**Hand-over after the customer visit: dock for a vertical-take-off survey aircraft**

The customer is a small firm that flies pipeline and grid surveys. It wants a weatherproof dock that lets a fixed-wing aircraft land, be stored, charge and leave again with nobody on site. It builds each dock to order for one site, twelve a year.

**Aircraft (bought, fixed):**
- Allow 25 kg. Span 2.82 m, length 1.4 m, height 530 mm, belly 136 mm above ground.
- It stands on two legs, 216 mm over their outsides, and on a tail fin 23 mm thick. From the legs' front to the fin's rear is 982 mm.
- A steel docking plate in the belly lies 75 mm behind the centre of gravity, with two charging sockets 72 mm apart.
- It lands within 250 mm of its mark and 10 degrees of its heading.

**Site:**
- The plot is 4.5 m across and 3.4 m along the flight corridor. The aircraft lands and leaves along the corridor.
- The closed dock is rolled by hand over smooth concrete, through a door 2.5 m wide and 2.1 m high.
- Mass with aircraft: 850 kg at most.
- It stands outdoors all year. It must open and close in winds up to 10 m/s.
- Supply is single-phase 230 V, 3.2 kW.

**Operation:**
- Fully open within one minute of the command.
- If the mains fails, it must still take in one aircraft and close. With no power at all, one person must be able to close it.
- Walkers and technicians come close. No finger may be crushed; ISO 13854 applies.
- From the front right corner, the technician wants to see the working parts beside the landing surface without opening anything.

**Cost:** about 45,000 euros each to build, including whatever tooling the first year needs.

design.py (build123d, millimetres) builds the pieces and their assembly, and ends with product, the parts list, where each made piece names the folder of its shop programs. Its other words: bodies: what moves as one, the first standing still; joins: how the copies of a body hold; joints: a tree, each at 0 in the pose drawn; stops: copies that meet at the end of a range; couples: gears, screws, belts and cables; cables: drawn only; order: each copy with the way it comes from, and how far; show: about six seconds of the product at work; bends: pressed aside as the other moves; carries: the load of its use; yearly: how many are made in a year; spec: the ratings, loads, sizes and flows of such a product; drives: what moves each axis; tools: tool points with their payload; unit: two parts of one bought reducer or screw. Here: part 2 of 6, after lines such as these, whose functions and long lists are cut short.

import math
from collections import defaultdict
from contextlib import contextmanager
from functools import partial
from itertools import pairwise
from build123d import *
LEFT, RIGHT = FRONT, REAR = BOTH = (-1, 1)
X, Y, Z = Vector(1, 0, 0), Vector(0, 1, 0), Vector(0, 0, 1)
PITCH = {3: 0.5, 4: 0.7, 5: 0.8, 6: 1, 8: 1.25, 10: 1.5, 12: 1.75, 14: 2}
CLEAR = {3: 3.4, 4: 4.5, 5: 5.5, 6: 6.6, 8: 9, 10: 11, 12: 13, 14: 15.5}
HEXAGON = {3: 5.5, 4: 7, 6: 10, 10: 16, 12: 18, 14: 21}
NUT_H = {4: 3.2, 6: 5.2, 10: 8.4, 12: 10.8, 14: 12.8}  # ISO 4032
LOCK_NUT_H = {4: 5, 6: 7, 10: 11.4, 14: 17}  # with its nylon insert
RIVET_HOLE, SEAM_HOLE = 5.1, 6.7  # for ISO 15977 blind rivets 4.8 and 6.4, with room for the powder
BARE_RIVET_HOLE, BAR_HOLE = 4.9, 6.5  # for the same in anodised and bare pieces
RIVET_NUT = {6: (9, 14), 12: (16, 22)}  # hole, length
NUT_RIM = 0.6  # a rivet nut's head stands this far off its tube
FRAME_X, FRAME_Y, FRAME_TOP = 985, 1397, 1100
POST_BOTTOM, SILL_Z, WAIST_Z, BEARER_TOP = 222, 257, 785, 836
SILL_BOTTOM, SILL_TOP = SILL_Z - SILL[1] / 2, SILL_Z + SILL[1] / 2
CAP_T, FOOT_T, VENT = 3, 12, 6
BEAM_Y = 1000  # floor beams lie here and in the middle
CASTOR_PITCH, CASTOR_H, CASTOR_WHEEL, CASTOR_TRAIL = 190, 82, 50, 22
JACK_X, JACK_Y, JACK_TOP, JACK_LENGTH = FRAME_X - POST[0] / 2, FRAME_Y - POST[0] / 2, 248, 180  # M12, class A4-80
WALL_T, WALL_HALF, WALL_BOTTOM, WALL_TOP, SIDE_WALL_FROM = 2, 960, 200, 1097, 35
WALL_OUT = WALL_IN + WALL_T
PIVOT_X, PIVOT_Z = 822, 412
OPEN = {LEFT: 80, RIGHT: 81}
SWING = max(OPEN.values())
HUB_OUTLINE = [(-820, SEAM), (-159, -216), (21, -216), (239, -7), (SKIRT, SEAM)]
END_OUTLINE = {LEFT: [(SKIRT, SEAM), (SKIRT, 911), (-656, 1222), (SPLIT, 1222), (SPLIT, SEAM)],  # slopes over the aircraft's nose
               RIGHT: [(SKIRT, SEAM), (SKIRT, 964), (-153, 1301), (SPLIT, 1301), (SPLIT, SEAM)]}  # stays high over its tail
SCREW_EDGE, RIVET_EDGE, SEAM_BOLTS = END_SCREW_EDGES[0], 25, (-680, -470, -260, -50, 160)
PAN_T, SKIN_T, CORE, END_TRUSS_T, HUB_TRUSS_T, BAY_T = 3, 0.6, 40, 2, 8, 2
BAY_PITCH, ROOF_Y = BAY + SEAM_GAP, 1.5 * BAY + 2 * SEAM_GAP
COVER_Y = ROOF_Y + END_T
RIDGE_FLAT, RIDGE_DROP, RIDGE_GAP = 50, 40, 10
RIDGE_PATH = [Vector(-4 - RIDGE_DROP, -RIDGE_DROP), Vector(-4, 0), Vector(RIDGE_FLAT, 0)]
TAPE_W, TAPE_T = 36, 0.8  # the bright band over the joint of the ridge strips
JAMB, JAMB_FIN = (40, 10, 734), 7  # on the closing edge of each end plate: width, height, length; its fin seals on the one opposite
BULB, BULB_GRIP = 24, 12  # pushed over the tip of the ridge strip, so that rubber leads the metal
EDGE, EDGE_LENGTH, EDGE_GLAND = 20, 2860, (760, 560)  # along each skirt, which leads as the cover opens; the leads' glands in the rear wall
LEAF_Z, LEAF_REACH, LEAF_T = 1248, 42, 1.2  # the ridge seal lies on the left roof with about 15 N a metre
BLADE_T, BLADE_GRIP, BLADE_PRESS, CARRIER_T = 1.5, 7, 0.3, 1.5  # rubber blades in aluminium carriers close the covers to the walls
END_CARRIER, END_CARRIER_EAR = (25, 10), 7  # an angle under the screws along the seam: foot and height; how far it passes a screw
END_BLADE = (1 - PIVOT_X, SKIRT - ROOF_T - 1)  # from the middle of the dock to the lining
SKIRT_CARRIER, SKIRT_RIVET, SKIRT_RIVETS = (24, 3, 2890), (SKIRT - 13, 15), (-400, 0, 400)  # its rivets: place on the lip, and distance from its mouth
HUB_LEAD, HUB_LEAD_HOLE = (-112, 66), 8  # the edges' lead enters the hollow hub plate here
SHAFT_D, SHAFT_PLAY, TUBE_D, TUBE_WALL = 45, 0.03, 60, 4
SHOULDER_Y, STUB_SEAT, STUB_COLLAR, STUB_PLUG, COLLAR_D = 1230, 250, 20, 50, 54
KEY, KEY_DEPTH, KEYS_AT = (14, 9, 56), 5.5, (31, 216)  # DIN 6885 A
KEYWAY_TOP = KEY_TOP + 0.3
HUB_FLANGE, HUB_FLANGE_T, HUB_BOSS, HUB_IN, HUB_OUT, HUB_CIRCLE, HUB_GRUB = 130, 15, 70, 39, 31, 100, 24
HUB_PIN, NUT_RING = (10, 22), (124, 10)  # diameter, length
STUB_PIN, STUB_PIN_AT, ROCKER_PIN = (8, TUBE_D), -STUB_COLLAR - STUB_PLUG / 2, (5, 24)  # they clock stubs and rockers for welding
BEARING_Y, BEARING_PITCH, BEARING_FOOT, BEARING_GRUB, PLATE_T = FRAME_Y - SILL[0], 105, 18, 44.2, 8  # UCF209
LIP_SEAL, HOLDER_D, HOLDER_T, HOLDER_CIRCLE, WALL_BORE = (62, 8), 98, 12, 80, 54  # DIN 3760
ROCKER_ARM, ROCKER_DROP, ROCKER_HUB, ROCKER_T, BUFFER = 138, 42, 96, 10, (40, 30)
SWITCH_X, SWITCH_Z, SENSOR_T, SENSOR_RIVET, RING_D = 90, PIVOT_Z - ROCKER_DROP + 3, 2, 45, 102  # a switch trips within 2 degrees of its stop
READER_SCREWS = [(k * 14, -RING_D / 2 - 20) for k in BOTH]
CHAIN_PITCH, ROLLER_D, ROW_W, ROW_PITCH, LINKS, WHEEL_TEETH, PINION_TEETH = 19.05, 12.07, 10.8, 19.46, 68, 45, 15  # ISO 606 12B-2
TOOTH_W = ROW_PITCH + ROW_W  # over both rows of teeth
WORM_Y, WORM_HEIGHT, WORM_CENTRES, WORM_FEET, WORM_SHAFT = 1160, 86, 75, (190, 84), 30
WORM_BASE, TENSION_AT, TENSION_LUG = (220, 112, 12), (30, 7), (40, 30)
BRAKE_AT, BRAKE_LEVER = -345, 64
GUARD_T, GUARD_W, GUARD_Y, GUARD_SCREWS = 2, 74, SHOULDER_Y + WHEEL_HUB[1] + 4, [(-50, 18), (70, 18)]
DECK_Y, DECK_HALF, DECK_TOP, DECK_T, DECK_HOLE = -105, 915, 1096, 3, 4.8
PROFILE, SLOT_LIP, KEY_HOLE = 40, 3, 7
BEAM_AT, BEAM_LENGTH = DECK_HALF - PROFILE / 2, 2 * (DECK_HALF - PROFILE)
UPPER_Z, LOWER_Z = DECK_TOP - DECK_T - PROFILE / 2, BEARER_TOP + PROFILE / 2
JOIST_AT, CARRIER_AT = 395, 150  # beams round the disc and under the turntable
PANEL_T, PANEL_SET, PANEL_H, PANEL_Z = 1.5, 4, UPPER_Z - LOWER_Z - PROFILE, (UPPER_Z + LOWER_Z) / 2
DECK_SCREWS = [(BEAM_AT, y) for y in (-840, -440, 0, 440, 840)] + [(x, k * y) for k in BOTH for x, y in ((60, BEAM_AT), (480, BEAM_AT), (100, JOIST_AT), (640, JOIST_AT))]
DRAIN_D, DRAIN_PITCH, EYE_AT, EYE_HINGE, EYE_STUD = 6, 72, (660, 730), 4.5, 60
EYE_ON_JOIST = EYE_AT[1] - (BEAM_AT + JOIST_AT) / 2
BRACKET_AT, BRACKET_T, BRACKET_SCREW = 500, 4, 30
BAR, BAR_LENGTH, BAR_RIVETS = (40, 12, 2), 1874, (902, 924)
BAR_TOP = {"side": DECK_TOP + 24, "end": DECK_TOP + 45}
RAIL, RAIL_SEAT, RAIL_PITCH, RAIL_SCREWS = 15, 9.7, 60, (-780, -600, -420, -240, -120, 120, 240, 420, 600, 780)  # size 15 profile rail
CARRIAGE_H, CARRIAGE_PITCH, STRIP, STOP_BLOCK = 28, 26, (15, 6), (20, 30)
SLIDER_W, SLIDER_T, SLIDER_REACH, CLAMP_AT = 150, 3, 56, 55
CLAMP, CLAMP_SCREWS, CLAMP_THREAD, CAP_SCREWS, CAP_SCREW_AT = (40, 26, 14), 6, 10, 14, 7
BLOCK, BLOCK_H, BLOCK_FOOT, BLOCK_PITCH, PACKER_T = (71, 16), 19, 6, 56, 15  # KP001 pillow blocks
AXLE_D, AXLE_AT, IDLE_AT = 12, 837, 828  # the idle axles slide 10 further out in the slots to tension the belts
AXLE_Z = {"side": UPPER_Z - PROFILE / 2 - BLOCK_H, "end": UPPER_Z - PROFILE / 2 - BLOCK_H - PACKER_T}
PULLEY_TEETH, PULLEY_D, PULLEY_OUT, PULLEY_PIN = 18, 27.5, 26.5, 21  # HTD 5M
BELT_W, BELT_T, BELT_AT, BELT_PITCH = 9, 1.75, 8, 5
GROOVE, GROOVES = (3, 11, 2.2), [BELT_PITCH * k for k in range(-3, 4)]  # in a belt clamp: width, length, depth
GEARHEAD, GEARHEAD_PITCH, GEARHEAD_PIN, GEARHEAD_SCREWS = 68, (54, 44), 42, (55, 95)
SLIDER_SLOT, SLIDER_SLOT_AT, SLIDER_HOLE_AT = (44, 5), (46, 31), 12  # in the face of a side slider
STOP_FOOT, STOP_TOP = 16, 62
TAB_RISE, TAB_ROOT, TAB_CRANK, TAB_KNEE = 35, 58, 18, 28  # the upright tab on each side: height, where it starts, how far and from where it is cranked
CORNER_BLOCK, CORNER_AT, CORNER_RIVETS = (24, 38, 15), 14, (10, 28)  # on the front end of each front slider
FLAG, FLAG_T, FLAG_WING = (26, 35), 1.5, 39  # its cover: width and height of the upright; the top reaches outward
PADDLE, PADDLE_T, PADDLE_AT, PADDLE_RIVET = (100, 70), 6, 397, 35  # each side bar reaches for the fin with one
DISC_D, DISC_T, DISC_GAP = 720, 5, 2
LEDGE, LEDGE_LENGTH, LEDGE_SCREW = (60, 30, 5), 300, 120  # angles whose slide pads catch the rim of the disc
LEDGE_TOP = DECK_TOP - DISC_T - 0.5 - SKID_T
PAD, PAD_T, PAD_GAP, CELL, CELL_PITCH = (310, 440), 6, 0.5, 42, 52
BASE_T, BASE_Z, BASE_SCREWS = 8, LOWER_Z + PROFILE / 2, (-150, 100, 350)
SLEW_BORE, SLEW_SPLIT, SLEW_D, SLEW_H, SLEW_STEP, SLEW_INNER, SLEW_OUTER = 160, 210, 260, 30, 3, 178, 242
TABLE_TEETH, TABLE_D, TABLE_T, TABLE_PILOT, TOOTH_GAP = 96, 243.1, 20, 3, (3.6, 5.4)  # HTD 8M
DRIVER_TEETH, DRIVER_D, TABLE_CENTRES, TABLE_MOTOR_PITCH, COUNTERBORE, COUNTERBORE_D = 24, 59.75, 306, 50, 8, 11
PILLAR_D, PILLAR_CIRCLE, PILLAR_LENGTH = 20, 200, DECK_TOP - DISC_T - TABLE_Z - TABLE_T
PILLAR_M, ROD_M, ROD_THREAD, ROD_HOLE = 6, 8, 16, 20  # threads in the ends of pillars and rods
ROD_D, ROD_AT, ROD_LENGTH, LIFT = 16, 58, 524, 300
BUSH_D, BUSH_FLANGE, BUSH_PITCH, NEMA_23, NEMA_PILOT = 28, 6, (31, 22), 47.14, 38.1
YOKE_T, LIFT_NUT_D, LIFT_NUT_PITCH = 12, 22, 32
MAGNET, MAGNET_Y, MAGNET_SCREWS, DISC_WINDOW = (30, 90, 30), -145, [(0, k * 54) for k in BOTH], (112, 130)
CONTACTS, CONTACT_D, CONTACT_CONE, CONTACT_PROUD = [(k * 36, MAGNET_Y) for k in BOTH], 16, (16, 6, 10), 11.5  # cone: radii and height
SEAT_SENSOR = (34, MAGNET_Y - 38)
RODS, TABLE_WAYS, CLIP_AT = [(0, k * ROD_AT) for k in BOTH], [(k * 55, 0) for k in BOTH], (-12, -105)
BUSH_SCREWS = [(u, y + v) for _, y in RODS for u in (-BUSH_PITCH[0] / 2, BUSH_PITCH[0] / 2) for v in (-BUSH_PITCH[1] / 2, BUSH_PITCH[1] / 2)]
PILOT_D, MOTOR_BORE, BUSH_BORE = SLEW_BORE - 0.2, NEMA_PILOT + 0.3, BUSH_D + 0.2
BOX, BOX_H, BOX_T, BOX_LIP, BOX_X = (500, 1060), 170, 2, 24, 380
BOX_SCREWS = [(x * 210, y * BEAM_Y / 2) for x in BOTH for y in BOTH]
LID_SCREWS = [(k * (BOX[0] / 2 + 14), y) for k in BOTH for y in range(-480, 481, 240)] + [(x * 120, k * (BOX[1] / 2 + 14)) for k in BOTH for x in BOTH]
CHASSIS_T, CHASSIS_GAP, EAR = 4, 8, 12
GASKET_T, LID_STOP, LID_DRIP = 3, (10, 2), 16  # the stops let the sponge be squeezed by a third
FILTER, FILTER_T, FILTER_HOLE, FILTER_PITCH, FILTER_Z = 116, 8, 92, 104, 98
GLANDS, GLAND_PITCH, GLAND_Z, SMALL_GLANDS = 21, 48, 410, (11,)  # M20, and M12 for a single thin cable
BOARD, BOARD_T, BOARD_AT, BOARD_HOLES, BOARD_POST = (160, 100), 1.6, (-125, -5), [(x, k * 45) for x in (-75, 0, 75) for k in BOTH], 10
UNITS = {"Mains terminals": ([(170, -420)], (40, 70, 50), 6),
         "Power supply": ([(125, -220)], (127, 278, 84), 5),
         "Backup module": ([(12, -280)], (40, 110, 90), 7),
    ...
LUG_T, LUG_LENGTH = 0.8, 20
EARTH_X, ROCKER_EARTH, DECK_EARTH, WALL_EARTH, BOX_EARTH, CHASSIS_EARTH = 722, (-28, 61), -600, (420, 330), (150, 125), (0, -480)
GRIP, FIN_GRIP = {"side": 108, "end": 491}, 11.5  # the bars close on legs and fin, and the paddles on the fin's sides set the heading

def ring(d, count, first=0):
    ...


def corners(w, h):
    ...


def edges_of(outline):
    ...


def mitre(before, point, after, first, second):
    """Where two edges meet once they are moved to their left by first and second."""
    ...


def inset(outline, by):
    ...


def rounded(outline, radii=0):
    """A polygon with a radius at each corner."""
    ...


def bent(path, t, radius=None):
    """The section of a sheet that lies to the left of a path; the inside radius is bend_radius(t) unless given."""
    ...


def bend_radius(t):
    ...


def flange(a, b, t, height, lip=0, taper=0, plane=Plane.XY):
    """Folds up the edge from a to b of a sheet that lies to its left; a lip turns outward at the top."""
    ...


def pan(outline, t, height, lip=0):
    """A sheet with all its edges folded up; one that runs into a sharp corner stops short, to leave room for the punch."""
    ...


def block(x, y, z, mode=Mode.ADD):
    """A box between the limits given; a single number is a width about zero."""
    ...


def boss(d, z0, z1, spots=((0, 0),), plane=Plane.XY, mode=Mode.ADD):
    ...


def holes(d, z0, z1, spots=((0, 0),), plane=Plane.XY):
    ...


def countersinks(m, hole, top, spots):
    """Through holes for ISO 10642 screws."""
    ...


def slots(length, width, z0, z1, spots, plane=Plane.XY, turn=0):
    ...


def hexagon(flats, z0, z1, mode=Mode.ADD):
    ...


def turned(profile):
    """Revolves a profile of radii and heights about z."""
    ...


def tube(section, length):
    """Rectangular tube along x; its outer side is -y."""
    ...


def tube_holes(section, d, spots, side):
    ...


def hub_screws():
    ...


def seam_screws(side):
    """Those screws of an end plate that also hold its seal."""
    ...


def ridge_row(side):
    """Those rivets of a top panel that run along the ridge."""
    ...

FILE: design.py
def make_hub_skin():
    with BuildPart() as skin:
        extrude(rounded(inset(HUB_OUTLINE, 8), 3), SKIN_T, dir=Z)
        holes(CLEAR[6], 0, SKIN_T, hub_screws())
        holes(NUT_RING[0] + 4, 0, SKIN_T)  # round the hub's nut ring
        holes(HUB_LEAD_HOLE, 0, SKIN_T, [HUB_LEAD])
    return skin.part


def ridge_rivets():
    """How far from the middle of the cover each rivet of a ridge strip stands."""
    row = [y + bay * BAY_PITCH for bay in (0, 1) for _, y in ridge_row(RIGHT)]
    return sorted(y for y in row if y > RIDGE_GAP)


def ridge_strip(end):
    with BuildPart() as strip:
        extrude(Pos(0, 0, RIDGE_GAP) * bent(RIDGE_PATH, BAY_T), COVER_Y - RIDGE_GAP, dir=Z)
        holes(RIVET_HOLE, -BAY_T, 0, [(RIVET_EDGE, y) for y in ridge_rivets()], Plane.XZ)
        if end == REAR:
            mirror(about=Plane.XY, mode=Mode.REPLACE)
    return strip.part


def make_front_ridge_strip():
    return ridge_strip(FRONT)


def make_rear_ridge_strip():
    return ridge_strip(REAR)


# Cover shafts and drives

def pitch_radius(teeth):
    return CHAIN_PITCH / 2 / math.sin(math.pi / teeth)


def chain_centres():
    centres = LINKS * CHAIN_PITCH / 4
    for _ in range(20):
        lean = math.asin((pitch_radius(WHEEL_TEETH) - pitch_radius(PINION_TEETH)) / centres)
        centres = (LINKS - WHEEL_TEETH * (0.5 + lean / math.pi) - PINION_TEETH * (0.5 - lean / math.pi)) * CHAIN_PITCH / 2 / math.cos(lean)
    return centres


BED_TOP = SILL_TOP + PLATE_T
WORM_Z = BED_TOP + WORM_HEIGHT
WORM_X = PIVOT_X - math.sqrt(chain_centres() ** 2 - (PIVOT_Z - WORM_Z) ** 2)
CHAIN_ANGLE = math.degrees(math.atan2(WORM_Z - PIVOT_Z, WORM_X - PIVOT_X))
KEY_WAY = (-X).rotate(Axis.Z, -SWING)  # toward the keys, in the axes of torque tube and rockers


def make_torque_tube():
    half = SHOULDER_Y - STUB_COLLAR
    with BuildPart() as part:
        boss(TUBE_D, -half, half)
        holes(TUBE_D - 2 * TUBE_WALL, -half, half)
        holes(VENT, 0, TUBE_D, plane=Plane.XZ)
        holes(ROCKER_PIN[0], 0, TUBE_D, [(0, k * BEAM_Y) for k in BOTH], Plane.XZ)
        holes(STUB_PIN[0], -TUBE_D, TUBE_D, [(k * (SHOULDER_Y + STUB_PIN_AT), 0) for k in BOTH], Plane((0, 0, 0), x_dir=Z, z_dir=KEY_WAY))
    return part.part


def stub_profile():
    r, plug, collar, back = (SHAFT_D - SHAFT_PLAY) / 2, TUBE_D / 2 - TUBE_WALL - 0.15, COLLAR_D / 2, -STUB_COLLAR - STUB_PLUG
    return [(0, back), (plug - 1, back), (plug, back + 1), (plug, -STUB_COLLAR), (collar, -STUB_COLLAR), (collar, 0), (r, 0), (r, STUB_SEAT - 4), (r - 1.5, STUB_SEAT), (0, STUB_SEAT)]


def make_stub_shaft():
    with BuildPart() as stub:
        turned(stub_profile())
        for way, places in ((X, KEYS_AT), (-X, KEYS_AT[:1])):  # the chain wheel has two keys
            slots(KEY[2], KEY[0], SHAFT_D / 2 - KEY_DEPTH, SHAFT_D, [(z, 0) for z in places], Plane((0, 0, 0), x_dir=Z, z_dir=way))
        holes(STUB_PIN[0], -TUBE_D, TUBE_D, [(0, STUB_PIN_AT)], Plane.YZ)
    return stub.part


def make_rocker():  # one arm lands on a buffer at each end of the cover's travel
    arm = [(0, -ROCKER_DROP), (ROCKER_ARM + 14, -ROCKER_DROP), (ROCKER_ARM + 14, -18), (0, 22)]
    with BuildPart() as rocker:
        boss(ROCKER_HUB, 0, ROCKER_T)
        extrude(rounded(arm, [0, 4, 8, 0]), ROCKER_T, dir=Z)
        extrude(Rot(0, 0, -SWING) * rounded([(-x, y) for x, y in arm], [0, 4, 8, 0]), ROCKER_T, dir=Z)
        holes(TUBE_D + 0.3, 0, ROCKER_T)
        holes(6, 0, ROCKER_T, [ROCKER_EARTH])
        holes(ROCKER_PIN[0], 0, TUBE_D, [(0, ROCKER_T / 2)], Plane.XZ)
    return rocker.part


def make_hub():
    r, neck, rim = SHAFT_D / 2, HUB_BOSS / 2, HUB_FLANGE / 2
    with BuildPart() as hub:
        turned([(r + 1, -HUB_OUT), (neck - 1, -HUB_OUT), (neck, 1 - HUB_OUT), (neck, 0), (rim, 0), (rim, HUB_FLANGE_T - 1), (rim - 1, HUB_FLANGE_T), (neck, HUB_FLANGE_T),
                (neck, HUB_IN - 1), (neck - 1, HUB_IN), (r + 1, HUB_IN), (r, HUB_IN - 1), (r, 1 - HUB_OUT)])
        block((0, KEYWAY_TOP), KEY[0], (-HUB_OUT, HUB_IN), Mode.SUBTRACT)
        holes(CLEAR[10], 0, HUB_FLANGE_T, ring(HUB_CIRCLE, 6, 30))
        holes(HUB_PIN[0], 0, HUB_FLANGE_T, ring(HUB_CIRCLE, 2))
        holes(8, r, neck, [(0, HUB_GRUB)], Plane.YZ)
    return hub.part


def make_nut_ring():  # lies inside the end plate, so that the hub's bolts have their heads in the open
    with BuildPart() as part:
        boss(NUT_RING[0], 0, NUT_RING[1])
        holes(HUB_BOSS + 0.5, 0, NUT_RING[1])
        holes(10, 0, NUT_RING[1], ring(HUB_CIRCLE, 6, 30))
    return part.part


def chain_guard(side):
    """Stands on the drive bed, under the pinion; its slot drops over the shaft and its foot turns outward."""
    x, y, reach = PIVOT_X - WORM_X, PIVOT_Z - BED_TOP, bend_radius(GUARD_T) + GUARD_T
    cheek = inset([(-80, 0), (x + 157, 0), (x + 157, y + 68), (x + 68, y + 160), (x - 60, y + 160), (-80, 150)], reach)
    with BuildPart() as guard:
        extrude(rounded(cheek), GUARD_T, dir=Z)
        for a, b in edges_of(cheek)[1:]:
            flange(a, b, GUARD_T, GUARD_W)
        flange(Vector(-100, reach), Vector(70, reach), GUARD_T, 32, plane=Plane((0, 0, GUARD_T), x_dir=-X, z_dir=-Z))
        block((99.5, x + 140), (0, 12), (0, GUARD_T), Mode.SUBTRACT)
        block((-72.5, -69.5), (0, 8), (0, GUARD_T), Mode.SUBTRACT)  # bend relief
        block((x - 33, x + 33), (0, y), (0, GUARD_T), Mode.SUBTRACT)
        holes(66, 0, GUARD_T, [(x, y)])
        holes(CLEAR[6], -GUARD_T, 0, [(u, -v) for u, v in GUARD_SCREWS], Plane.XZ)
        if side == LEFT:
            mirror(about=Plane.YZ, mode=Mode.REPLACE)
    return guard.part


def make_left_chain_guard():
    return chain_guard(LEFT)


def make_right_chain_guard():
    return chain_guard(RIGHT)


def make_sensor_plate():  # its slots set the switching points and the reader's gap
    low, top, half = SILL_BOTTOM + 8 - PIVOT_Z, SWITCH_Z + 20 - PIVOT_Z, SWITCH_X + 18
    with BuildPart() as plate:
        extrude(rounded([(-60, low), (60, low), (half, top - 40), (half, top), (-half, top), (-half, top - 40)], 5), SENSOR_T, dir=Z)
        holes(RING_D + 6, 0, SENSOR_T)
        slots(20, 12.3, 0, SENSOR_T, [(k * SWITCH_X, SWITCH_Z - PIVOT_Z) for k in BOTH], turn=90)
        holes(BARE_RIVET_HOLE, 0, SENSOR_T, [(k * SENSOR_RIVET, SILL_Z - PIVOT_Z) for k in BOTH])
        slots(10, CLEAR[4], 0, SENSOR_T, READER_SCREWS, turn=90)
    return plate.part


# Deck

def profile_section():
    half = PROFILE / 2
    slot = [(4.1, half + 1), (4.1, half - SLOT_LIP), (10.5, half - SLOT_LIP), (10.5, 11.7), (6.6, 7.8)]
    with BuildSketch(mode=Mode.PRIVATE) as section:
        RectangleRounded(PROFILE, PROFILE, 2)
        with PolarLocations(0, 4):
            Polygon(*[(-x, y) for x, y in slot], *slot[::-1], align=None, mode=Mode.SUBTRACT)
        with Locations(*corners(30.5, 30.5)):
            Rectangle(6, 6, mode=Mode.SUBTRACT)
        Circle(3.4, mode=Mode.SUBTRACT)
    return section.face()


def profile(length, tapped):
    """Slotted profile along z; tapped M8 in both ends where it is screwed to others."""
    extrude(Pos(0, 0, -length / 2) * profile_section(), length, dir=Z)
    for end in BOTH if tapped else ():
        holes(8, end * (length / 2 - 22), end * length / 2)


def make_deck_beam():
    with BuildPart() as beam:
        profile(BEAM_LENGTH, True)
        holes(KEY_HOLE, -PROFILE / 2, PROFILE / 2, [(0, z) for z in (-EYE_AT[0], -JOIST_AT, -CARRIER_AT, 0, CARRIER_AT, JOIST_AT, EYE_AT[0])], Plane.XZ)  # a key reaches the end screws through these
        holes(KEY_HOLE - 1, -PROFILE / 2, PROFILE / 2, plane=Plane.YZ)
    return beam.part


def make_deck_post():
    with BuildPart() as post:
        profile(PANEL_H + 2 * PROFILE, False)
        for plane, d in ((Plane.XZ, KEY_HOLE), (Plane.YZ, KEY_HOLE - 1)):
            holes(d, -PROFILE / 2, PROFILE / 2, [(0, z - PANEL_Z) for z in (LOWER_Z, UPPER_Z)], plane)
    return post.part


def make_deck_mullion():
    with BuildPart() as mullion:
        profile(PANEL_H, True)
    return mullion.part


def make_disc_trimmer():
    with BuildPart() as trimmer:
        profile(2 * JOIST_AT - PROFILE, True)
    return trimmer.part


def make_seam_joist():
    with BuildPart() as joist:
        profile(BEAM_AT - JOIST_AT - PROFILE, True)
    return joist.part


def make_ring_joist():  # leads a lifting ring's pull into the deck's frame
    with BuildPart() as joist:
        profile(BEAM_AT - JOIST_AT - PROFILE, True)
        holes(CLEAR[10], -PROFILE / 2, PROFILE / 2, [(0, EYE_ON_JOIST)], Plane.XZ)
    return joist.part


def make_deck_sheet():
    grid = [(i * DRAIN_PITCH, j * DRAIN_PITCH) for i in range(1, 10) for j in range(-9, 10)]
    with BuildPart() as sheet:
        extrude(rounded([(1, -DECK_HALF), (DECK_HALF, -DECK_HALF), (DECK_HALF, DECK_HALF), (1, DECK_HALF)], 2), DECK_T, dir=Z)
        holes(DISC_D + 2 * DISC_GAP, 0, DECK_T)
        holes(DRAIN_D, 0, DECK_T, [p for p in grid if math.hypot(*p) > DISC_D / 2 + 60])
        holes(CLEAR[10], 0, DECK_T, [(EYE_AT[0], k * EYE_AT[1]) for k in BOTH])
        countersinks(4, DECK_HOLE, DECK_T, DECK_SCREWS)
    return sheet.part


def infill_panel(mirrored):
    """Runs from the mullion at x = 0 toward a corner; its face is y = 0."""
    near, far = PROFILE / 2, DECK_HALF - PROFILE
    with BuildPart() as panel:
        extrude(bent([(near, 28), (near, 0), (far, 0), (far, 28)], PANEL_T), PANEL_H / 2 - 0.5, dir=Z, both=True)
        holes(CLEAR[6], 0, far, [(PROFILE / 2 - PANEL_SET, 0)], Plane.YZ)
        extrude(Plane.XZ * Pos((AXLE_AT + IDLE_AT) / 2, PANEL_H / 2) * rounded(corners(39, 90), 6), PANEL_T, dir=Y, mode=Mode.SUBTRACT)  # the axle passes here
        slots(42, 6, -PANEL_T, 0, [(far - 52, z) for z in (-32, -48)], Plane.XZ)
        holes(6, -PANEL_T, 0, [(far - 16, z) for z in (-70, -48, -26)] + [(x, 45) for x in range(110, 720, 150)], Plane.XZ)
        if mirrored:
            mirror(about=Plane.YZ, mode=Mode.REPLACE)
    return panel.part


def make_infill_panel():
    return infill_panel(False)


def make_mirrored_infill_panel():
    return infill_panel(True)


def make_deck_bracket():
    with BuildPart() as bracket:
        extrude(bent([(0, 34), (0, 0), (BRACKET_SCREW + 12, 0)], BRACKET_T), 20, dir=Z, both=True)
        holes(CLEAR[6], -BRACKET_T, 0, [(BRACKET_SCREW, 0)], Plane.XZ)
        holes(CLEAR[6], 0, BRACKET_T, [(PROFILE / 2 - NUT_RIM, 0)], Plane.YZ)
    return bracket.part


# Centring

def make_nut_strip():  # lies in the slot behind a rail
    with BuildPart() as strip:
        block(BEAM_LENGTH - 30, STRIP[0], (0, STRIP[1]))
        holes(4, 0, STRIP[1], [(x, 0) for x in (0, *RAIL_SCREWS)])
    return strip.part


def make_centring_bar():
    with BuildPart() as bar:
        tube(BAR, BAR_LENGTH)
        tube_holes(BAR, BAR_HOLE, [(k * x, 0) for x in BAR_RIVETS for k in BOTH], "top")
        tube_holes(BAR, BARE_RIVET_HOLE, [(way * PADDLE_AT + k * PADDLE_RIVET, 0) for way in BOTH for k in BOTH], "bottom")
    return bar.part


def make_fin_paddle():
    (root, tip), back, reach = PADDLE, -BAR[0] / 2, BAR[0] / 2 + GRIP["side"] - FIN_GRIP
    with BuildPart() as paddle:
        extrude(rounded([(-root / 2, back), (root / 2, back), (tip / 2, reach), (-tip / 2, reach)], 8), PADDLE_T, dir=Z)
        holes(BARE_RIVET_HOLE, 0, PADDLE_T, [(k * PADDLE_RIVET, 0) for k in BOTH])
    return paddle.part


def make_corner_block():
    """Stands on a slider, whose front end is y = 0."""
    width, length, height = CORNER_BLOCK
    with BuildPart() as part:
        extrude(Pos(0, length / 2) * rounded(corners(width, length), 3), height, dir=Z)
        holes(BARE_RIVET_HOLE, 0, height, [(0, y) for y in CORNER_RIVETS])
    return part.part


def slider_flag(side):
    """Lies on a corner block, z = 0, and turns down in front of it and of the slider's end."""
    (width, height), length, front = FLAG, CORNER_BLOCK[1], -bend_radius(FLAG_T)
    with BuildPart() as flag:
        extrude(Plane.YZ * bent([(front, FLAG_T - height), (front, 0), (length, 0)], FLAG_T), width / 2, dir=X, both=True)
        extrude(rounded([(0, FLAG_T), (side * FLAG_WING, FLAG_T), (side * FLAG_WING, length), (0, length)], [0, 4, 4, 0]), FLAG_T, dir=Z)
        holes(BARE_RIVET_HOLE, 0, FLAG_T, [(0, y) for y in CORNER_RIVETS])
    return flag.part


def make_slider_flag():
    return slider_flag(RIGHT)


def make_mirrored_slider_flag():
    return slider_flag(LEFT)


def clamp_rise():
    """From the axle's height to the middle of a belt clamp."""
    return PULLEY_D / 2 + BELT_T - CLAMP[2] / 2


def slider(pair):
    """Stands on the carriage's face, y = 0, about the carriage's middle, and reaches over the deck."""
    top, axle = BAR_TOP[pair] - UPPER_Z, AXLE_Z[pair] - UPPER_Z
    with BuildPart() as plate:
        extrude(Plane.YZ * bent([(0, axle - 17), (0, top), (SLIDER_REACH - SLIDER_T, top)], SLIDER_T), SLIDER_W / 2, dir=X, both=True)
        clamps = [(k * CLAMP_AT + x, axle + z) for k in BOTH for x, z in corners(2 * CLAMP_SCREWS, 2 * clamp_rise())]
        holes(CLEAR[4], 0, SLIDER_T, corners(CARRIAGE_PITCH, CARRIAGE_PITCH) + clamps, Plane.XZ)
        holes(BAR_HOLE, top, top + SLIDER_T, [(0, DECK_HALF + CARRIAGE_H - y) for y in BAR_RIVETS])
        if pair == "end":
            holes(BARE_RIVET_HOLE, top, top + SLIDER_T, [(k * (SLIDER_W / 2 - x), CORNER_AT) for x in CORNER_RIVETS for k in BOTH])
        else:
            slots(*SLIDER_SLOT, 0, SLIDER_T, [(k * SLIDER_SLOT_AT[0], SLIDER_SLOT_AT[1]) for k in BOTH], Plane.XZ)
            holes(SLIDER_SLOT[1], 0, SLIDER_T, [(k * SLIDER_HOLE_AT, SLIDER_SLOT_AT[1]) for k in BOTH], Plane.XZ)
    return plate.part


def make_side_slider():
    return slider("side")


def make_end_slider():
    return slider("end")


def make_belt_clamp():  # its grooves take the belt's teeth
    (length, depth, height), (wide, long, deep) = CLAMP, GROOVE
    with BuildPart() as clamp:
        block(length, (0, depth), (-height, 0))
        block(length, (depth - long, depth), (-BELT_T, 0), Mode.SUBTRACT)
        for x in GROOVES:
            block((x - wide / 2, x + wide / 2), (depth - long, depth), (-BELT_T - deep, 0), Mode.SUBTRACT)
        holes(wide, -BELT_T - deep, 0, [(x, depth - long) for x in GROOVES])
        holes(4, -height, 0, [(k * CAP_SCREWS, CAP_SCREW_AT) for k in BOTH])
        holes(4, -CLAMP_THREAD, 0, [(k * CLAMP_SCREWS, -height / 2) for k in BOTH], Plane.XZ)
        holes(3.3, -CLAMP_THREAD - 2.5, 0, [(k * CLAMP_SCREWS, -height / 2) for k in BOTH], Plane.XZ)
    return clamp.part


def make_clamp_cap():
    with BuildPart() as cap:
        extrude(Pos(0, CLAMP[1] / 2 + 0.25) * rounded(corners(CLAMP[0], CLAMP[1] - 0.5), 2), SLIDER_T, dir=Z)
        holes(CLEAR[4], 0, SLIDER_T, [(k * CAP_SCREWS, CAP_SCREW_AT) for k in BOTH])
    return cap.part


def rail_stop(head):
    """Straddles the middle of a rail; head is its outline above the rail."""
    half, (thick, out) = RAIL / 2 + 0.2, STOP_BLOCK
    with BuildPart() as stop:
        extrude(rounded([(1, -STOP_FOOT), (out, -STOP_FOOT), *head, (1, half), (RAIL, half), (RAIL, -half), (1, -half)], [2] * (2 + len(head)) + [0] * 4), thick, dir=Z)
        holes(CLEAR[4], RAIL, out, [(0, thick / 2)], Plane.YZ)
    return stop.part


def make_centre_stop():
    return rail_stop([(STOP_BLOCK[1], STOP_TOP), (1, STOP_TOP)])


def make_stop_tab():
    """The stop on the left and right rails is cranked outward, and ends in an upright tab."""
    out, top = STOP_BLOCK[1], TAB_ROOT + TAB_RISE
    return rail_stop([(out, TAB_KNEE), (out + TAB_CRANK, TAB_KNEE + TAB_CRANK), (out + TAB_CRANK, top), (1 + TAB_CRANK, top), (1 + TAB_CRANK, TAB_ROOT), (1, TAB_ROOT - TAB_CRANK)])


def make_cross_axle():  # ground h7 bar
    with BuildPart() as axle:
        boss(AXLE_D, -DECK_HALF - PULLEY_OUT, DECK_HALF + PULLEY_OUT, plane=Plane.YZ)
        holes(4, -AXLE_D, AXLE_D, [(x, 0) for x in (-DECK_HALF - PULLEY_PIN, GEARHEAD_PIN, DECK_HALF + PULLEY_PIN)])
    return axle.part


def make_block_packer():  # lowers one pair of axles under the other
    with BuildPart() as packer:
        block(*BLOCK, (0, PACKER_T))
        holes(CLEAR[6], 0, PACKER_T, [(k * BLOCK_PITCH / 2, 0) for k in BOTH])
    return packer.part


def make_gearhead_plate():
    low = -GEARHEAD_SCREWS[1] - 14
    with BuildPart() as plate:
        extrude(rounded([(-20, low), (20, low), (38, -38), (38, 34), (-38, 34), (-38, -38)], 4), BRACKET_T, dir=Z)
        holes(CLEAR[6], 0, BRACKET_T, [(0, -y) for y in GEARHEAD_SCREWS])
        countersinks(4, CLEAR[4], BRACKET_T, corners(*GEARHEAD_PITCH))
    return plate.part


# Turntable and pad

def make_turntable_base():
    half = CARRIER_AT + PROFILE / 2
    with BuildPart() as base:
        extrude(rounded([(-170, -half), (370, -half), (370, half), (-170, half)], 10), BASE_T, dir=Z)
        holes(SLEW_SPLIT + 4, 0, BASE_T)
        holes(6, 0, BASE_T, ring(SLEW_OUTER, 6))
        holes(CLEAR[6], 0, BASE_T, [(x, k * CARRIER_AT) for x in BASE_SCREWS for k in BOTH])
        slots(40, 32.4, 0, BASE_T, [(TABLE_CENTRES, 0)])
        slots(CLEAR[6] + 8, CLEAR[6], 0, BASE_T, [(TABLE_CENTRES + x, y) for x, y in corners(TABLE_MOTOR_PITCH, TABLE_MOTOR_PITCH)])
    return base.part


def make_belt_wheel():
    with BuildPart() as wheel:
        boss(TABLE_D, 0, TABLE_T)
        boss(PILOT_D, -TABLE_PILOT, 0)
        holes(MOTOR_BORE, -TABLE_PILOT, TABLE_T)
        holes(BUSH_BORE, -TABLE_PILOT, TABLE_T, RODS + TABLE_WAYS)
        holes(4, -TABLE_PILOT, TABLE_T, corners(NEMA_23, NEMA_23) + BUSH_SCREWS + [CLIP_AT])
        holes(CLEAR[6], 0, TABLE_T, ring(SLEW_INNER, 6, 30) + ring(PILLAR_CIRCLE, 4, 45))
        holes(COUNTERBORE_D, 0, COUNTERBORE, ring(PILLAR_CIRCLE, 4, 45))
        with BuildSketch():
            with PolarLocations(TABLE_D / 2, TABLE_TEETH):
                SlotOverall(2 * TOOTH_GAP[0], TOOTH_GAP[1])
        extrude(amount=TABLE_T, mode=Mode.SUBTRACT)
    return wheel.part


def tapped_rod(d, length, m):
    turned([(0, 0), (d / 2 - 0.5, 0), (d / 2, 0.5), (d / 2, length - 0.5), (d / 2 - 0.5, length), (0, length)])
    for end, way in ((0, 1), (length, -1)):
        holes(m, end, end + way * ROD_THREAD)
        holes(round(m - PITCH[m], 1), end, end + way * ROD_HOLE)


def make_pillar():
    with BuildPart() as pillar:
        tapped_rod(PILLAR_D, PILLAR_LENGTH, PILLAR_M)
    return pillar.part


def make_lift_rod():  # hard-chromed h6 shafting
    with BuildPart() as rod:
        tapped_rod(ROD_D, ROD_LENGTH, ROD_M)
    return rod.part


def make_disc():
    with BuildPart() as disc:
        boss(DISC_D, 0, DISC_T)
        holes(ROD_D + 2, 0, DISC_T, RODS)
        extrude(Pos(0, MAGNET_Y) * rounded(corners(*DISC_WINDOW), 20), DISC_T, dir=Z, mode=Mode.SUBTRACT)  # under the pad
        holes(COUNTERBORE_D + 1, 0, DISC_T, ring(SLEW_INNER, 6, 30))  # a key reaches the screws of the slewing ring through these
        countersinks(4, CLEAR[4], DISC_T, BUSH_SCREWS)
        countersinks(6, CLEAR[6], DISC_T, ring(PILLAR_CIRCLE, 4, 45))
    return disc.part


def make_disc_ledge():
    reach, drop, wall = LEDGE
    with BuildPart() as ledge:
        block(LEDGE_LENGTH, (0, reach), (0, wall))
        block(LEDGE_LENGTH, (0, wall), (0, drop))
        holes(CLEAR[6], -wall, 0, [(k * LEDGE_SCREW, LEDGE_TOP - UPPER_Z) for k in BOTH], Plane.XZ)
    return ledge.part


def make_pad():  # solid round the magnet
    step = CELL_PITCH * math.cos(math.pi / 6)
    cells = [(k * (i * step + 32), (j + i % 2 / 2) * CELL_PITCH) for k in BOTH for i in range(3) for j in range(-4, 4)]
    with BuildPart() as pad:
        with BuildSketch():
            RectangleRounded(*PAD, 6)
            with Locations(*(p for p in cells if abs(p[1]) < PAD[1] / 2 - 30 and math.dist(p, (0, MAGNET_Y)) > 60)):
                add(rounded(ring(CELL / math.cos(math.pi / 6), 6), 4), mode=Mode.SUBTRACT)
        extrude(amount=PAD_T)
        boss(34, 0, PAD_T, RODS)
        holes(CONTACT_D + 0.3, 0, PAD_T, CONTACTS)
        extrude(Pos(0, MAGNET_Y) * rounded(corners(MAGNET[0] + 2, MAGNET[1] + 2), 2), PAD_T, dir=Z, mode=Mode.SUBTRACT)
        countersinks(4, CLEAR[4], PAD_T, [(x, MAGNET_Y + y) for x, y in MAGNET_SCREWS])
        countersinks(ROD_M, CLEAR[ROD_M], PAD_T, RODS[:1])
        holes(CLEAR[ROD_M], 0, PAD_T, RODS[1:])  # the second rod finds its own pitch
        holes(12, 0, PAD_T, [SEAT_SENSOR])  # M12 x 1
    return pad.part


def make_yoke():
    with BuildPart() as yoke:
        extrude(rounded(corners(48, 2 * ROD_AT + 28), 12), YOKE_T, dir=Z)
        holes(LIFT_NUT_D + 0.5, 0, YOKE_T)
        holes(CLEAR[ROD_M], 0, YOKE_T, RODS)
        holes(4, 0, YOKE_T, ring(LIFT_NUT_PITCH, 4, 45))
    return yoke.part


# Control box

def gland_places():
    return [(k - (GLANDS - 1) / 2) * GLAND_PITCH for k in range(GLANDS)]


def glands_of(m):
    return [y for k, y in enumerate(gland_places()) if m == (12 if k in SMALL_GLANDS else 20)]


def ears(name):
    return [(k * (UNITS[name][1][0] + EAR) / 2, 0) for k in BOTH]

def make_control_box():  # the sealant that fills its corners is left off
    with BuildPart() as box:
        pan(corners(*BOX), BOX_T, BOX_H, BOX_LIP)
        holes(CLEAR[6], 0, BOX_T, BOX_SCREWS)
        holes(8.7, 0, BOX_H, LID_SCREWS)
        for m in (12, 20):
            holes(m + 0.3, -BOX[0] / 2, BOX_T - BOX[0] / 2, [(y, GLAND_Z - SILL_TOP - NUT_RIM) for y in glands_of(m)], Plane.YZ)  # EN 62444 glands
        extrude(Plane.XZ * Pos(0, FILTER_Z) * rounded(corners(FILTER_HOLE, FILTER_HOLE), 2), BOX[1] / 2, dir=Y, both=True, mode=Mode.SUBTRACT)
        holes(CLEAR[4], -BOX[1] / 2, BOX[1] / 2, [(x, FILTER_Z + z) for x, z in corners(FILTER_PITCH, FILTER_PITCH)], Plane.XZ)
        holes(CLEAR[6], 0, BOX[1] / 2, [BOX_EARTH], Plane.XZ)
    return box.part


def make_box_gasket():
    with BuildPart() as gasket:
        extrude(rounded(inset(corners(*BOX), -BOX_LIP), 8) - rounded(inset(corners(*BOX), -2), 4), GASKET_T, dir=Z)
        holes(LID_STOP[0] + 0.4, 0, GASKET_T, LID_SCREWS)
    return gasket.part


def make_box_lid():  # its edges turn down to shed what drips through the deck
    with BuildPart() as lid:
        pan(inset(corners(*BOX), -BOX_LIP - 3 * BOX_T), BOX_T, LID_DRIP)
        holes(CLEAR[6], 0, BOX_T, LID_SCREWS + [CHASSIS_EARTH])
    return lid.part


def make_chassis_plate():
    with BuildPart() as plate:
        extrude(rounded(inset(corners(*BOX), 15), 6), CHASSIS_T, dir=Z)
        holes(CLEAR[6], 0, CHASSIS_T, BOX_SCREWS + [CHASSIS_EARTH])
        holes(4, 0, CHASSIS_T, [(x + u, y) for name, (spots, _, _) in UNITS.items() for x, y in spots for u, _ in ears(name)])
        holes(3, 0, CHASSIS_T, [(BOARD_AT[0] + x, BOARD_AT[1] + y) for x, y in BOARD_HOLES])
    return plate.part


def make_interlock_board():
    with BuildPart() as board:
        block(*BOARD, (0, BOARD_T))
        holes(3.2, 0, BOARD_T, BOARD_HOLES)
    return board.part


# Standard parts

def shank(m, length):
    return [(0, -length), (0.4 * m, -length), (m / 2, 0.1 * m - length)]


def make_screw(standard, m, length):
    heads = {"ISO7380": ([(m / 2, 0), (0.875 * m, 0), (0.875 * m, 0.1 * m), (0.7 * m, 0.36 * m), (0.4 * m, 0.55 * m)], 0.62 * m),
             "ISO4762": ([(m / 2, 0), (0.75 * m + 0.5, 0), (0.75 * m + 0.5, 0.9 * m), (0.65 * m + 0.5, m)], 0.8 * m),
             "ISO10642": ([(m / 2, -0.62 * m), (1.12 * m, 0)], 0.62 * m),
             "ISO4026": ([(m / 2, 0)], 0.5 * m),
             "TAPPING": ([(m / 2, 0), (0.95 * m, 0), (0.95 * m, 0.48 * m), (0.62 * m, 0.83 * m)], 0.6 * m),
             "ISO4017": ([(m / 2, 0)], 0)}
    head, key = heads[standard]
    top = head[-1][1]
    with BuildPart() as screw:
        turned([*shank(m, length), *head, (0, top)])
        if key:
            hexagon(key, top - 0.35 * m, top, Mode.SUBTRACT)
        else:
            hexagon(HEXAGON[m], 0, 0.63 * m)
    return screw.part


def make_nut(m, flats, height):
    with BuildPart() as nut:
        hexagon(flats, 0, height)
        holes(m, 0, height)
    return nut.part


def make_lock_nut(m):
    with BuildPart() as nut:
        hexagon(HEXAGON[m], 0, NUT_H[m])
        boss(0.9 * HEXAGON[m], NUT_H[m], LOCK_NUT_H[m])
        holes(m, 0, LOCK_NUT_H[m])
    return nut.part


def make_earth_lug():
    with BuildPart() as lug:
        boss(12, 0, LUG_T)
        block((0, LUG_LENGTH), 4, (0, LUG_T))
        boss(5, LUG_LENGTH / 2, LUG_LENGTH, [(0, 2.7)], Plane.YZ)
        holes(6.4, 0, LUG_T)
    return lug.part


def make_cable_clip():
    with BuildPart() as clip:
        block((-12, 6), 10, (0, 2))
        boss(10.4, -5, 5, [(-12, 5.4)], Plane.XZ)
        holes(8, -5, 5, [(-12, 5.4)], Plane.XZ)
        holes(CLEAR[4], 0, 2)
    return clip.part


def make_sleeve(bore, d, height):
    with BuildPart() as sleeve:
        boss(d, 0, height)
        holes(bore, 0, height)
    return sleeve.part


def make_grooved_pin(d, length):
    r, lead = d / 2, 0.15 * d
    with BuildPart() as pin:
        turned([(0, -length), (r - lead, -length), (r, lead - length), (r, -lead), (r - lead, 0), (0, 0)])
    return pin.part


def make_rivet(d, grip):
    r = d / 2
    with BuildPart() as rivet:
        turned([(0, -grip - d), (1.1 * r, -grip - d), (1.45 * r, -grip), (r, -grip), (r, 0), (2 * r, 0), (2 * r, 0.25 * r), (r, 0.7 * r), (0, 0.7 * r)])
    return rivet.part


def make_panel_rivet(grip):  # its tail folds out wide on the lining; the three legs are drawn as one cone
    r = 2.4
    with BuildPart() as rivet:
        turned([(0, -grip - r), (r, -grip - r), (2.5 * r, -grip), (r, -grip), (r, 0), (2 * r, 0), (r, 0.7 * r), (0, 0.7 * r)])
    return rivet.part


def make_rivet_nut(m):
    r, length = RIVET_NUT[m][0] / 2, RIVET_NUT[m][1]
    with BuildPart() as nut:
        turned([(m / 2, -length), (r - 0.02, -length), (r - 0.02, 0), (r + 0.5, 0), (r + 0.5, NUT_RIM), (m / 2, NUT_RIM)])
    return nut.part


def make_clinch_nut():
    with BuildPart() as nut:
        turned([(3, -0.9), (4.35, -0.9), (4.35, 0), (5.5, 0), (5.5, 4), (3, 4)])
    return nut.part


def make_hammer_nut(m):
    with BuildPart() as nut:
        block(7.9, 16, (-4.8, 0))
        boss(7.8, 0, 1.5)
        holes(m, -4.8, 1.5)
    return nut.part


def make_board_post():
    with BuildPart() as post:
        hexagon(HEXAGON[3], 0, BOARD_POST)
        boss(3, -6, 0)
        holes(3, BOARD_POST - 7, BOARD_POST)
    return post.part


def make_jack_stud():
    with BuildPart() as stud:
        boss(12, -JACK_LENGTH, 0)
    return stud.part


def make_key(width, height, length):
    with BuildPart() as key:
        with BuildSketch():
            SlotOverall(length, width)
        extrude(amount=height)
    return key.part


def make_eye_base():
    with BuildPart() as base:
        extrude(Plane.YZ * rounded([(-11, 0), (11, 0), (5, 2 * EYE_HINGE), (-5, 2 * EYE_HINGE)], [0, 0, 3, 3]), 10, dir=X, both=True)
        boss(10, -EYE_STUD, 0)
        holes(6.1, -10, 10, [(0, EYE_HINGE)], Plane.YZ)
    return base.part


def make_eye_ring():  # folds flat under the bars
    with BuildPart() as eye:
        loop = (Plane.XZ * Pos(0, EYE_HINGE + 18) * rounded(corners(38, 36), [8, 8, 18, 18])).outer_wire()
        with BuildSketch(Plane(loop @ 0, z_dir=loop % 0)):
            Circle(3)
        sweep(path=loop)
    return eye.part


def make_castor_fork():
    axle = CASTOR_WHEEL / 2 - CASTOR_H
    with BuildPart() as fork:
        boss(10, 0, 25)
        hexagon(17, -12, 0)
        turned([(0, -24), (19, -24), (19, -16), (15, -12), (0, -12)])
        for y in (-13, 11):
            extrude(Plane.XZ.offset(y) * rounded([(-14, -23), (CASTOR_TRAIL - 6, axle - 8), (CASTOR_TRAIL + 11, axle - 3), (14, -23)], [0, 5, 5, 0]), 2, dir=-Y)
        boss(6, -16, 16, [(CASTOR_TRAIL, axle)], Plane.XZ)
        block((CASTOR_TRAIL - 20, CASTOR_TRAIL + 20), (13, 15), (axle - 4, axle + 8))  # brake lever
        block((CASTOR_TRAIL - 20, CASTOR_TRAIL + 20), (13, 22), (axle + 6, axle + 8))
    return fork.part


def make_castor_wheel():
    with BuildPart() as wheel:
        boss(CASTOR_WHEEL, -10, 10, [(CASTOR_TRAIL, CASTOR_WHEEL / 2 - CASTOR_H)], Plane.XZ)
        fillet(wheel.edges().filter_by(GeomType.CIRCLE), 3)
        holes(6.1, -10, 10, [(CASTOR_TRAIL, CASTOR_WHEEL / 2 - CASTOR_H)], Plane.XZ)
    return wheel.part


def make_ridge_seal():  # drawn as it presses on the shut left roof; free, its tip hangs 5 lower
    tip = END_OUTLINE[LEFT][3][1] - BLADE_PRESS - LEAF_Z
    with BuildPart() as seal:
        extrude(bent([(-LEAF_REACH, tip), (0, 0), (0, 18)], LEAF_T), ROOF_Y, dir=Z, both=True)
    return seal.part


def make_ridge_edge():
    """The tip of the ridge strip lies at the origin and points along x."""
    with BuildPart() as edge:
        with BuildSketch():
            Rectangle(2 * BULB_GRIP, BAY_T + 5)
            with Locations((BULB / 2 + 1, 0)):
                Circle(BULB / 2)
                Circle(BULB / 2 - 2, mode=Mode.SUBTRACT)
            Rectangle(BULB_GRIP, BAY_T, align=(Align.MAX, Align.CENTER), mode=Mode.SUBTRACT)
        extrude(amount=COVER_Y, both=True)
    return edge.part


def make_jamb_edge():
    width, height, length = JAMB
    with BuildPart() as edge:
        extrude(Pos(-height / 2, 0) * rounded(corners(height, width), [2, 0, 0, 2]), length / 2, dir=Z, both=True)
        block((-height - JAMB_FIN, -height), (width / 2 - 4, width / 2 - 3), length)
    return edge.part


def make_skirt_carrier():
    """Hangs under the skirt's lip, y = 0, with its mouth at x = 0."""
    width, height, length = SKIRT_CARRIER
    with BuildPart() as carrier:
        block((0, width), (-height, 0), length)
        block((0, BLADE_GRIP), (-(height + BLADE_T) / 2, -(height - BLADE_T) / 2), length, Mode.SUBTRACT)
        holes(RIVET_HOLE, 0, height, skirt_rivets(), Plane.XZ)
    return carrier.part


def skirt_rivets():
    return [(SKIRT_RIVET[1], bay * BAY_PITCH + y) for bay in (-1, 0, 1) for y in SKIRT_RIVETS]


def make_skirt_blade():  # drawn straight; it is cut 3 longer, and its tip curls on the side wall
    (_, height, length), wall = SKIRT_CARRIER, FRAME_X + NUT_RIM + WALL_T - PIVOT_X
    with BuildPart() as blade:
        block((wall - BLADE_PRESS - SKIRT_RIVET[0] + SKIRT_RIVET[1], BLADE_GRIP), (-(height + BLADE_T) / 2, -(height - BLADE_T) / 2), length)
    return blade.part


def make_end_carrier():
    """Stands on the inner truss, z = 0, with its screws along x."""
    (foot, height), screws, ear = END_CARRIER, seam_screws(LEFT), END_CARRIER_EAR
    middle, half, heel = (screws[0][0] + screws[-1][0]) / 2, (screws[-1][0] - screws[0][0]) / 2 + ear, ear - foot
    with BuildPart() as carrier:
        extrude(rounded([(-half, heel), (half, heel), (half, ear), (-half, ear)], [0, 0, ear, ear]), CARRIER_T, dir=Z)
        block(2 * half, (heel, heel + 2 * CARRIER_T + BLADE_T), (0, height))
        block(2 * half, (heel + CARRIER_T, heel + CARRIER_T + BLADE_T), (height - BLADE_GRIP, height), Mode.SUBTRACT)
        holes(CLEAR[6], 0, CARRIER_T, [(u - middle, 0) for u, _ in screws])
    return carrier.part


def make_end_blade():  # drawn straight; it is cut 3 longer, and its tip curls on the end wall
    foot, height = END_CARRIER
    low = END_CARRIER_EAR - foot + CARRIER_T
    with BuildPart() as blade:
        block(END_BLADE[1] - END_BLADE[0], (low, low + BLADE_T), (height - BLADE_GRIP, ROOF_Y - WALL_OUT + BLADE_PRESS))
    return blade.part


def make_ridge_tape():
    tip, knee, back = RIDGE_PATH
    slope = (knee - tip).normalized()
    path = [tip + slope * BULB_GRIP + Z.cross(slope) * BAY_T, mitre(*RIDGE_PATH, BAY_T, BAY_T), back + Y * BAY_T]
    with BuildPart() as tape:
        extrude(bent(path, TAPE_T, bend_radius(BAY_T) + BAY_T), TAPE_W / 2, dir=Z, both=True)
    return tape.part


def make_safety_edge():
    with BuildPart() as edge:
        extrude(Pos(-EDGE / 2, 0) * rounded(corners(EDGE, EDGE), [8, 0, 0, 8]), EDGE_LENGTH / 2, dir=Z, both=True)
    return edge.part


def make_lip_seal():
    r, seat, width = (SHAFT_D - SHAFT_PLAY) / 2, (LIP_SEAL[0] + 0.25) / 2, LIP_SEAL[1]  # its rubber case is sold oversize
    with BuildPart() as seal:
        turned([(r + 1.5, 0), (seat, 0), (seat, width), (seat - 2, width), (seat - 2, 2), (r + 3, 2), (r + 2.5, 7), (r, 7), (r, 5.5)])
    return seal.part


def make_buffer():
    with BuildPart() as buffer:
        boss(BUFFER[0], -BUFFER[1], 0)
    return buffer.part


def make_buffer_stud():
    with BuildPart() as stud:
        boss(BUFFER[0], -BUFFER[1] - 3, -BUFFER[1])
        boss(12, -BUFFER[1] - 83, -BUFFER[1])
    return stud.part


def make_bearing_housing():  # UCF209 with its outer ring
    with BuildPart() as housing:
        extrude(rounded(corners(137, 137), 16), BEARING_FOOT, dir=Z)
        turned([(0, BEARING_FOOT), (52.5, BEARING_FOOT), (49, 38), (0, 38)])
        holes(56.9, 0, 38)
        holes(85, 0, 9)
        holes(80, 33, 38)
        holes(16, 0, BEARING_FOOT, corners(BEARING_PITCH, BEARING_PITCH))
        boss(7, 45, 60, [(0, 28)], Plane.YZ)  # grease nipple
    return housing.part


def make_bearing_ring():
    with BuildPart() as inner:
        boss(56.8, 3, 52.2)
        holes(SHAFT_D, 3, 52.2)
        holes(8, 0, 30, [(0, BEARING_GRUB)], Plane.YZ)
    return inner.part


def make_sprocket(teeth, bore, hub, length, key, key_top, twin=False):
    """A tooth gap and the keyway point along x; a twin keyway lies opposite."""
    r, seat = pitch_radius(teeth), ROLLER_D / 2 + 0.1
    with BuildPart() as sprocket:
        with BuildSketch(mode=Mode.PRIVATE) as row:
            Circle(r + 4.5)
            with PolarLocations(r, teeth):
                Circle(seat, mode=Mode.SUBTRACT)
                Polygon((-seat / 2, -0.86 * seat), (6, -seat - 3.6), (6, seat + 3.6), (-seat / 2, 0.86 * seat), align=None, mode=Mode.SUBTRACT)
        for z in (0, ROW_PITCH):
            extrude(Pos(0, 0, z) * row.sketch, ROW_W, dir=Z)
        boss(2 * r - 22, 0, TOOTH_W)  # joins the two rows under the chain's inner plates
        boss(hub, 0, length)
        holes(bore, 0, length)
        block((-key_top * twin, key_top), key, (0, length), Mode.SUBTRACT)
        holes(8, 0, hub / 2, [(0, (length + TOOTH_W) / 2)], Plane.YZ)
    return sprocket.part


def chain_pins(side):
    """Clockwise round the wheel at the origin and the pinion on the x axis, in mesh with the wheel of the open cover."""
    big, small, centres = pitch_radius(WHEEL_TEETH), pitch_radius(PINION_TEETH), chain_centres()
    lean = math.degrees(math.asin((big - small) / centres))
    run, wrap = math.sqrt(centres ** 2 - (big - small) ** 2) / CHAIN_PITCH, PINION_TEETH * (0.5 - lean / 180)
    start, pins = (OPEN[side] + CHAIN_ANGLE - 90 - lean) * WHEEL_TEETH / 360 % 1, []
    for s in (k + start for k in range(LINKS)):
        if s < run:
            pins.append(Vector(s * CHAIN_PITCH, big).rotate(Axis.Z, -lean))
        elif s < run + wrap:
            pins.append(X * centres + (Y * small).rotate(Axis.Z, -lean - (s - run) * 360 / PINION_TEETH))
        elif s < 2 * run + wrap:
            pins.append(X * centres + Vector((run + wrap - s) * CHAIN_PITCH, -small).rotate(Axis.Z, lean))
        else:
            pins.append((-Y * big).rotate(Axis.Z, lean - (s - 2 * run - wrap) * 360 / WHEEL_TEETH))
    return pins


def make_chain(side):
    pins = [(p.X, p.Y) for p in chain_pins(side)]
    with BuildPart() as chain:
        for row in (-ROW_PITCH / 2, ROW_PITCH / 2):
            for z in (row - 9.6, row + 5.85):
                extrude(Pos(0, 0, z) * (rounded(inset(pins, 8)) - rounded(inset(pins, -8))), 3.75, dir=Z)  # the link plates as one band
            boss(ROLLER_D, row - 5.85, row + 5.85, pins)
        boss(5.7, -ROW_PITCH / 2 - 11.3, ROW_PITCH / 2 + 11.3, pins)
    return chain.part


def make_worm_box():
    """The output runs along y through the origin, the worm along x above it."""
    with BuildPart() as case:
        extrude(Plane.XZ * rounded([(-78, -WORM_HEIGHT), (78, -WORM_HEIGHT), (78, 118), (-78, 118)], [0, 0, 14, 14]), 48, dir=Y, both=True)
        block(*WORM_BASE[:2], (-WORM_HEIGHT, WORM_BASE[2] - WORM_HEIGHT))
        boss(130, -56, 56, plane=Plane.XZ)
        boss(76, -100, 86, [(0, WORM_CENTRES)], Plane.YZ)
        block((-112, -100), 90, (WORM_CENTRES - 45, WORM_CENTRES + 45))
        for y in range(-36, 37, 12):
            block(110, (y - 3, y + 3), (113, 118), Mode.SUBTRACT)
        extrude(Plane.YZ.offset(86) * Pos(0, WORM_CENTRES) * rounded(ring(11.6, 6)), 14, dir=-X, mode=Mode.SUBTRACT)  # 10 mm socket in the worm's free end, drawn with the case
        holes(WORM_SHAFT + 10.2, -56, 56, plane=Plane.XZ)
        holes(CLEAR[10], -WORM_HEIGHT, WORM_BASE[2] - WORM_HEIGHT, corners(*WORM_FEET))
    return case.part


def make_planetary_stage():
    with BuildPart() as stage:
        boss(80, -190, -112, [(0, WORM_CENTRES)], Plane.YZ)
        block((-215, -190), 70, (WORM_CENTRES - 35, WORM_CENTRES + 35))
    return stage.part


def make_cover_motor():
    with BuildPart() as motor:
        extrude(Plane.YZ.offset(-325) * Pos(0, WORM_CENTRES) * rounded(corners(60, 60), 8), 110, dir=X)
        boss(58, -365, -325, [(0, WORM_CENTRES)], Plane.YZ)  # brake
        boss(8, WORM_CENTRES, WORM_CENTRES + BRAKE_LEVER + 6, [(BRAKE_AT, 0)])  # its release lever
        boss(50, -390, -365, [(0, WORM_CENTRES)], Plane.YZ)  # encoder
        boss(22, WORM_CENTRES - 48, WORM_CENTRES, [(-305, 0)])  # keyed M23 socket
    return motor.part


def make_worm_shaft():
    """The pinion's shoulder is z = 0."""
    back = WORM_Y - SHOULDER_Y - 56
    with BuildPart() as shaft:
        turned([(0, back), (WORM_SHAFT / 2 + 5, back), (WORM_SHAFT / 2 + 5, 0), (WORM_SHAFT / 2 - 0.01, 0), (WORM_SHAFT / 2 - 0.01, 55), (WORM_SHAFT / 2 - 1, 56), (0, 56)])
        slots(50, 8, WORM_SHAFT / 2 - 4, WORM_SHAFT, [(28, 0)], Plane((0, 0, 0), x_dir=Z, z_dir=X))
    return shaft.part


def make_limit_switch():
    with BuildPart() as switch:
        boss(12, -18, 28)
        boss(9, 28, 40)
    return switch.part


def make_shaft_reader():
    with BuildPart() as reader:
        block(40, (-RING_D / 2 - 28, -RING_D / 2 - 0.8), (0, 16))
        holes(CLEAR[4], 0, 16, READER_SCREWS)
    return reader.part


def rail_section(play):
    half, waist = RAIL / 2 + play, RAIL / 2 - 1.8 + play
    side = [(half, 0), (half, 5), (waist, 7), (waist, 10), (half, 12), (half, RAIL + play)]
    return Plane.YZ * rounded(side + [(-y, z) for y, z in side[::-1]])


def make_rail():
    spots = [(k * RAIL_PITCH, 0) for k in range(-14, 15)]
    with BuildPart() as rail:
        extrude(rail_section(0), BEAM_LENGTH / 2, dir=X, both=True)
        holes(CLEAR[4], 0, RAIL, spots)
        holes(7.5, RAIL_SEAT, RAIL, spots)
    return rail.part


def make_carriage():
    with BuildPart() as carriage:
        block(40, 34, (4.3, CARRIAGE_H))
        block(61, 33, (4.3, CARRIAGE_H - 1.5))
        extrude(rail_section(0.1), 31, dir=X, both=True, mode=Mode.SUBTRACT)
        holes(4, CARRIAGE_H - 6, CARRIAGE_H, corners(CARRIAGE_PITCH, CARRIAGE_PITCH))
    return carriage.part


def make_pillow_block():
    """The axle runs along z, the foot faces +y."""
    with BuildPart() as housing:
        boss(36, -8, 8)
        block(30, (0, BLOCK_H), 16)
        block(BLOCK[0], (BLOCK_H - BLOCK_FOOT, BLOCK_H), BLOCK[1])
        holes(20.1, -8, 8)
        holes(7, -BLOCK_H, 0, [(k * BLOCK_PITCH / 2, 0) for k in BOTH], Plane.XZ)
    return housing.part


def make_pillow_ring():
    with BuildPart() as inner:
        boss(20, -16, 8)
        holes(AXLE_D + 0.02, -16, 8)
        holes(4, 0, 10, [(0, -12)], Plane.XZ)
    return inner.part


def toothed(d, teeth, groove, z0, z1):
    with BuildSketch(Plane.XY.offset(z0), mode=Mode.PRIVATE) as sketch:
        Circle(d / 2)
        with PolarLocations(d / 2 - groove / 6, teeth):
            Circle(groove / 2, mode=Mode.SUBTRACT)
    extrude(sketch.sketch, z1 - z0, dir=Z)


def make_bar_pulley():
    """The deck's side is z = 0."""
    low, high = BELT_AT - BELT_W / 2 - 0.5, BELT_AT + BELT_W / 2 + 0.5
    with BuildPart() as pulley:
        toothed(PULLEY_D, PULLEY_TEETH, 3.1, low, high)
        boss(32, low - 1.5, low)
        boss(32, high, high + 1.5)
        boss(20, high, PULLEY_OUT)
        holes(AXLE_D + 0.02, 0, PULLEY_OUT)
        holes(4, -10, 10, [(0, PULLEY_PIN)], Plane.XZ)
    return pulley.part


def make_bar_belt():  # teeth left off
    with BuildPart() as belt:
        with BuildSketch(Plane.XY.offset(BELT_AT - BELT_W / 2)):
            SlotCenterToCenter(AXLE_AT + IDLE_AT, PULLEY_D + 2 * BELT_T)
            SlotCenterToCenter(AXLE_AT + IDLE_AT, PULLEY_D, mode=Mode.SUBTRACT)
        extrude(amount=BELT_W)
    return belt.part


def make_bar_gearhead():
    """The hollow shaft runs along x through the origin; the foot faces +z."""
    with BuildPart() as case:
        extrude(Plane.YZ * rounded(corners(GEARHEAD - 4, GEARHEAD), 5), GEARHEAD / 2, dir=X, both=True)
        boss(50, -GEARHEAD / 2 - 24, 0)
        holes(20.2, -GEARHEAD, GEARHEAD, plane=Plane.YZ)
        holes(4, GEARHEAD / 2 - 10, GEARHEAD / 2, corners(*GEARHEAD_PITCH))
    return case.part


def make_bar_motor():
    face = -GEARHEAD / 2 - 24
    with BuildPart() as motor:
        extrude(Pos(0, 0, face) * rounded(corners(40, 40), 5), 80, dir=-Z)
        boss(38, face - 104, face - 80)  # encoder
        boss(16, 0, 34, [(0, face - 66)], Plane.XZ)  # keyed socket
    return motor.part


def make_gearhead_sleeve():
    with BuildPart() as sleeve:
        boss(20, -GEARHEAD / 2, GEARHEAD_PIN + 7, plane=Plane.YZ)
        holes(AXLE_D + 0.02, -GEARHEAD, GEARHEAD, plane=Plane.YZ)
        holes(4, -10, 10, [(GEARHEAD_PIN, 0)], Plane.XZ)
    return sleeve.part


def make_home_switch():
    with BuildPart() as switch:
        block(26, (-14, 34), (0, 24))
        holes(CLEAR[4], 0, 24)
        holes(8, 10, 24)
    return switch.part
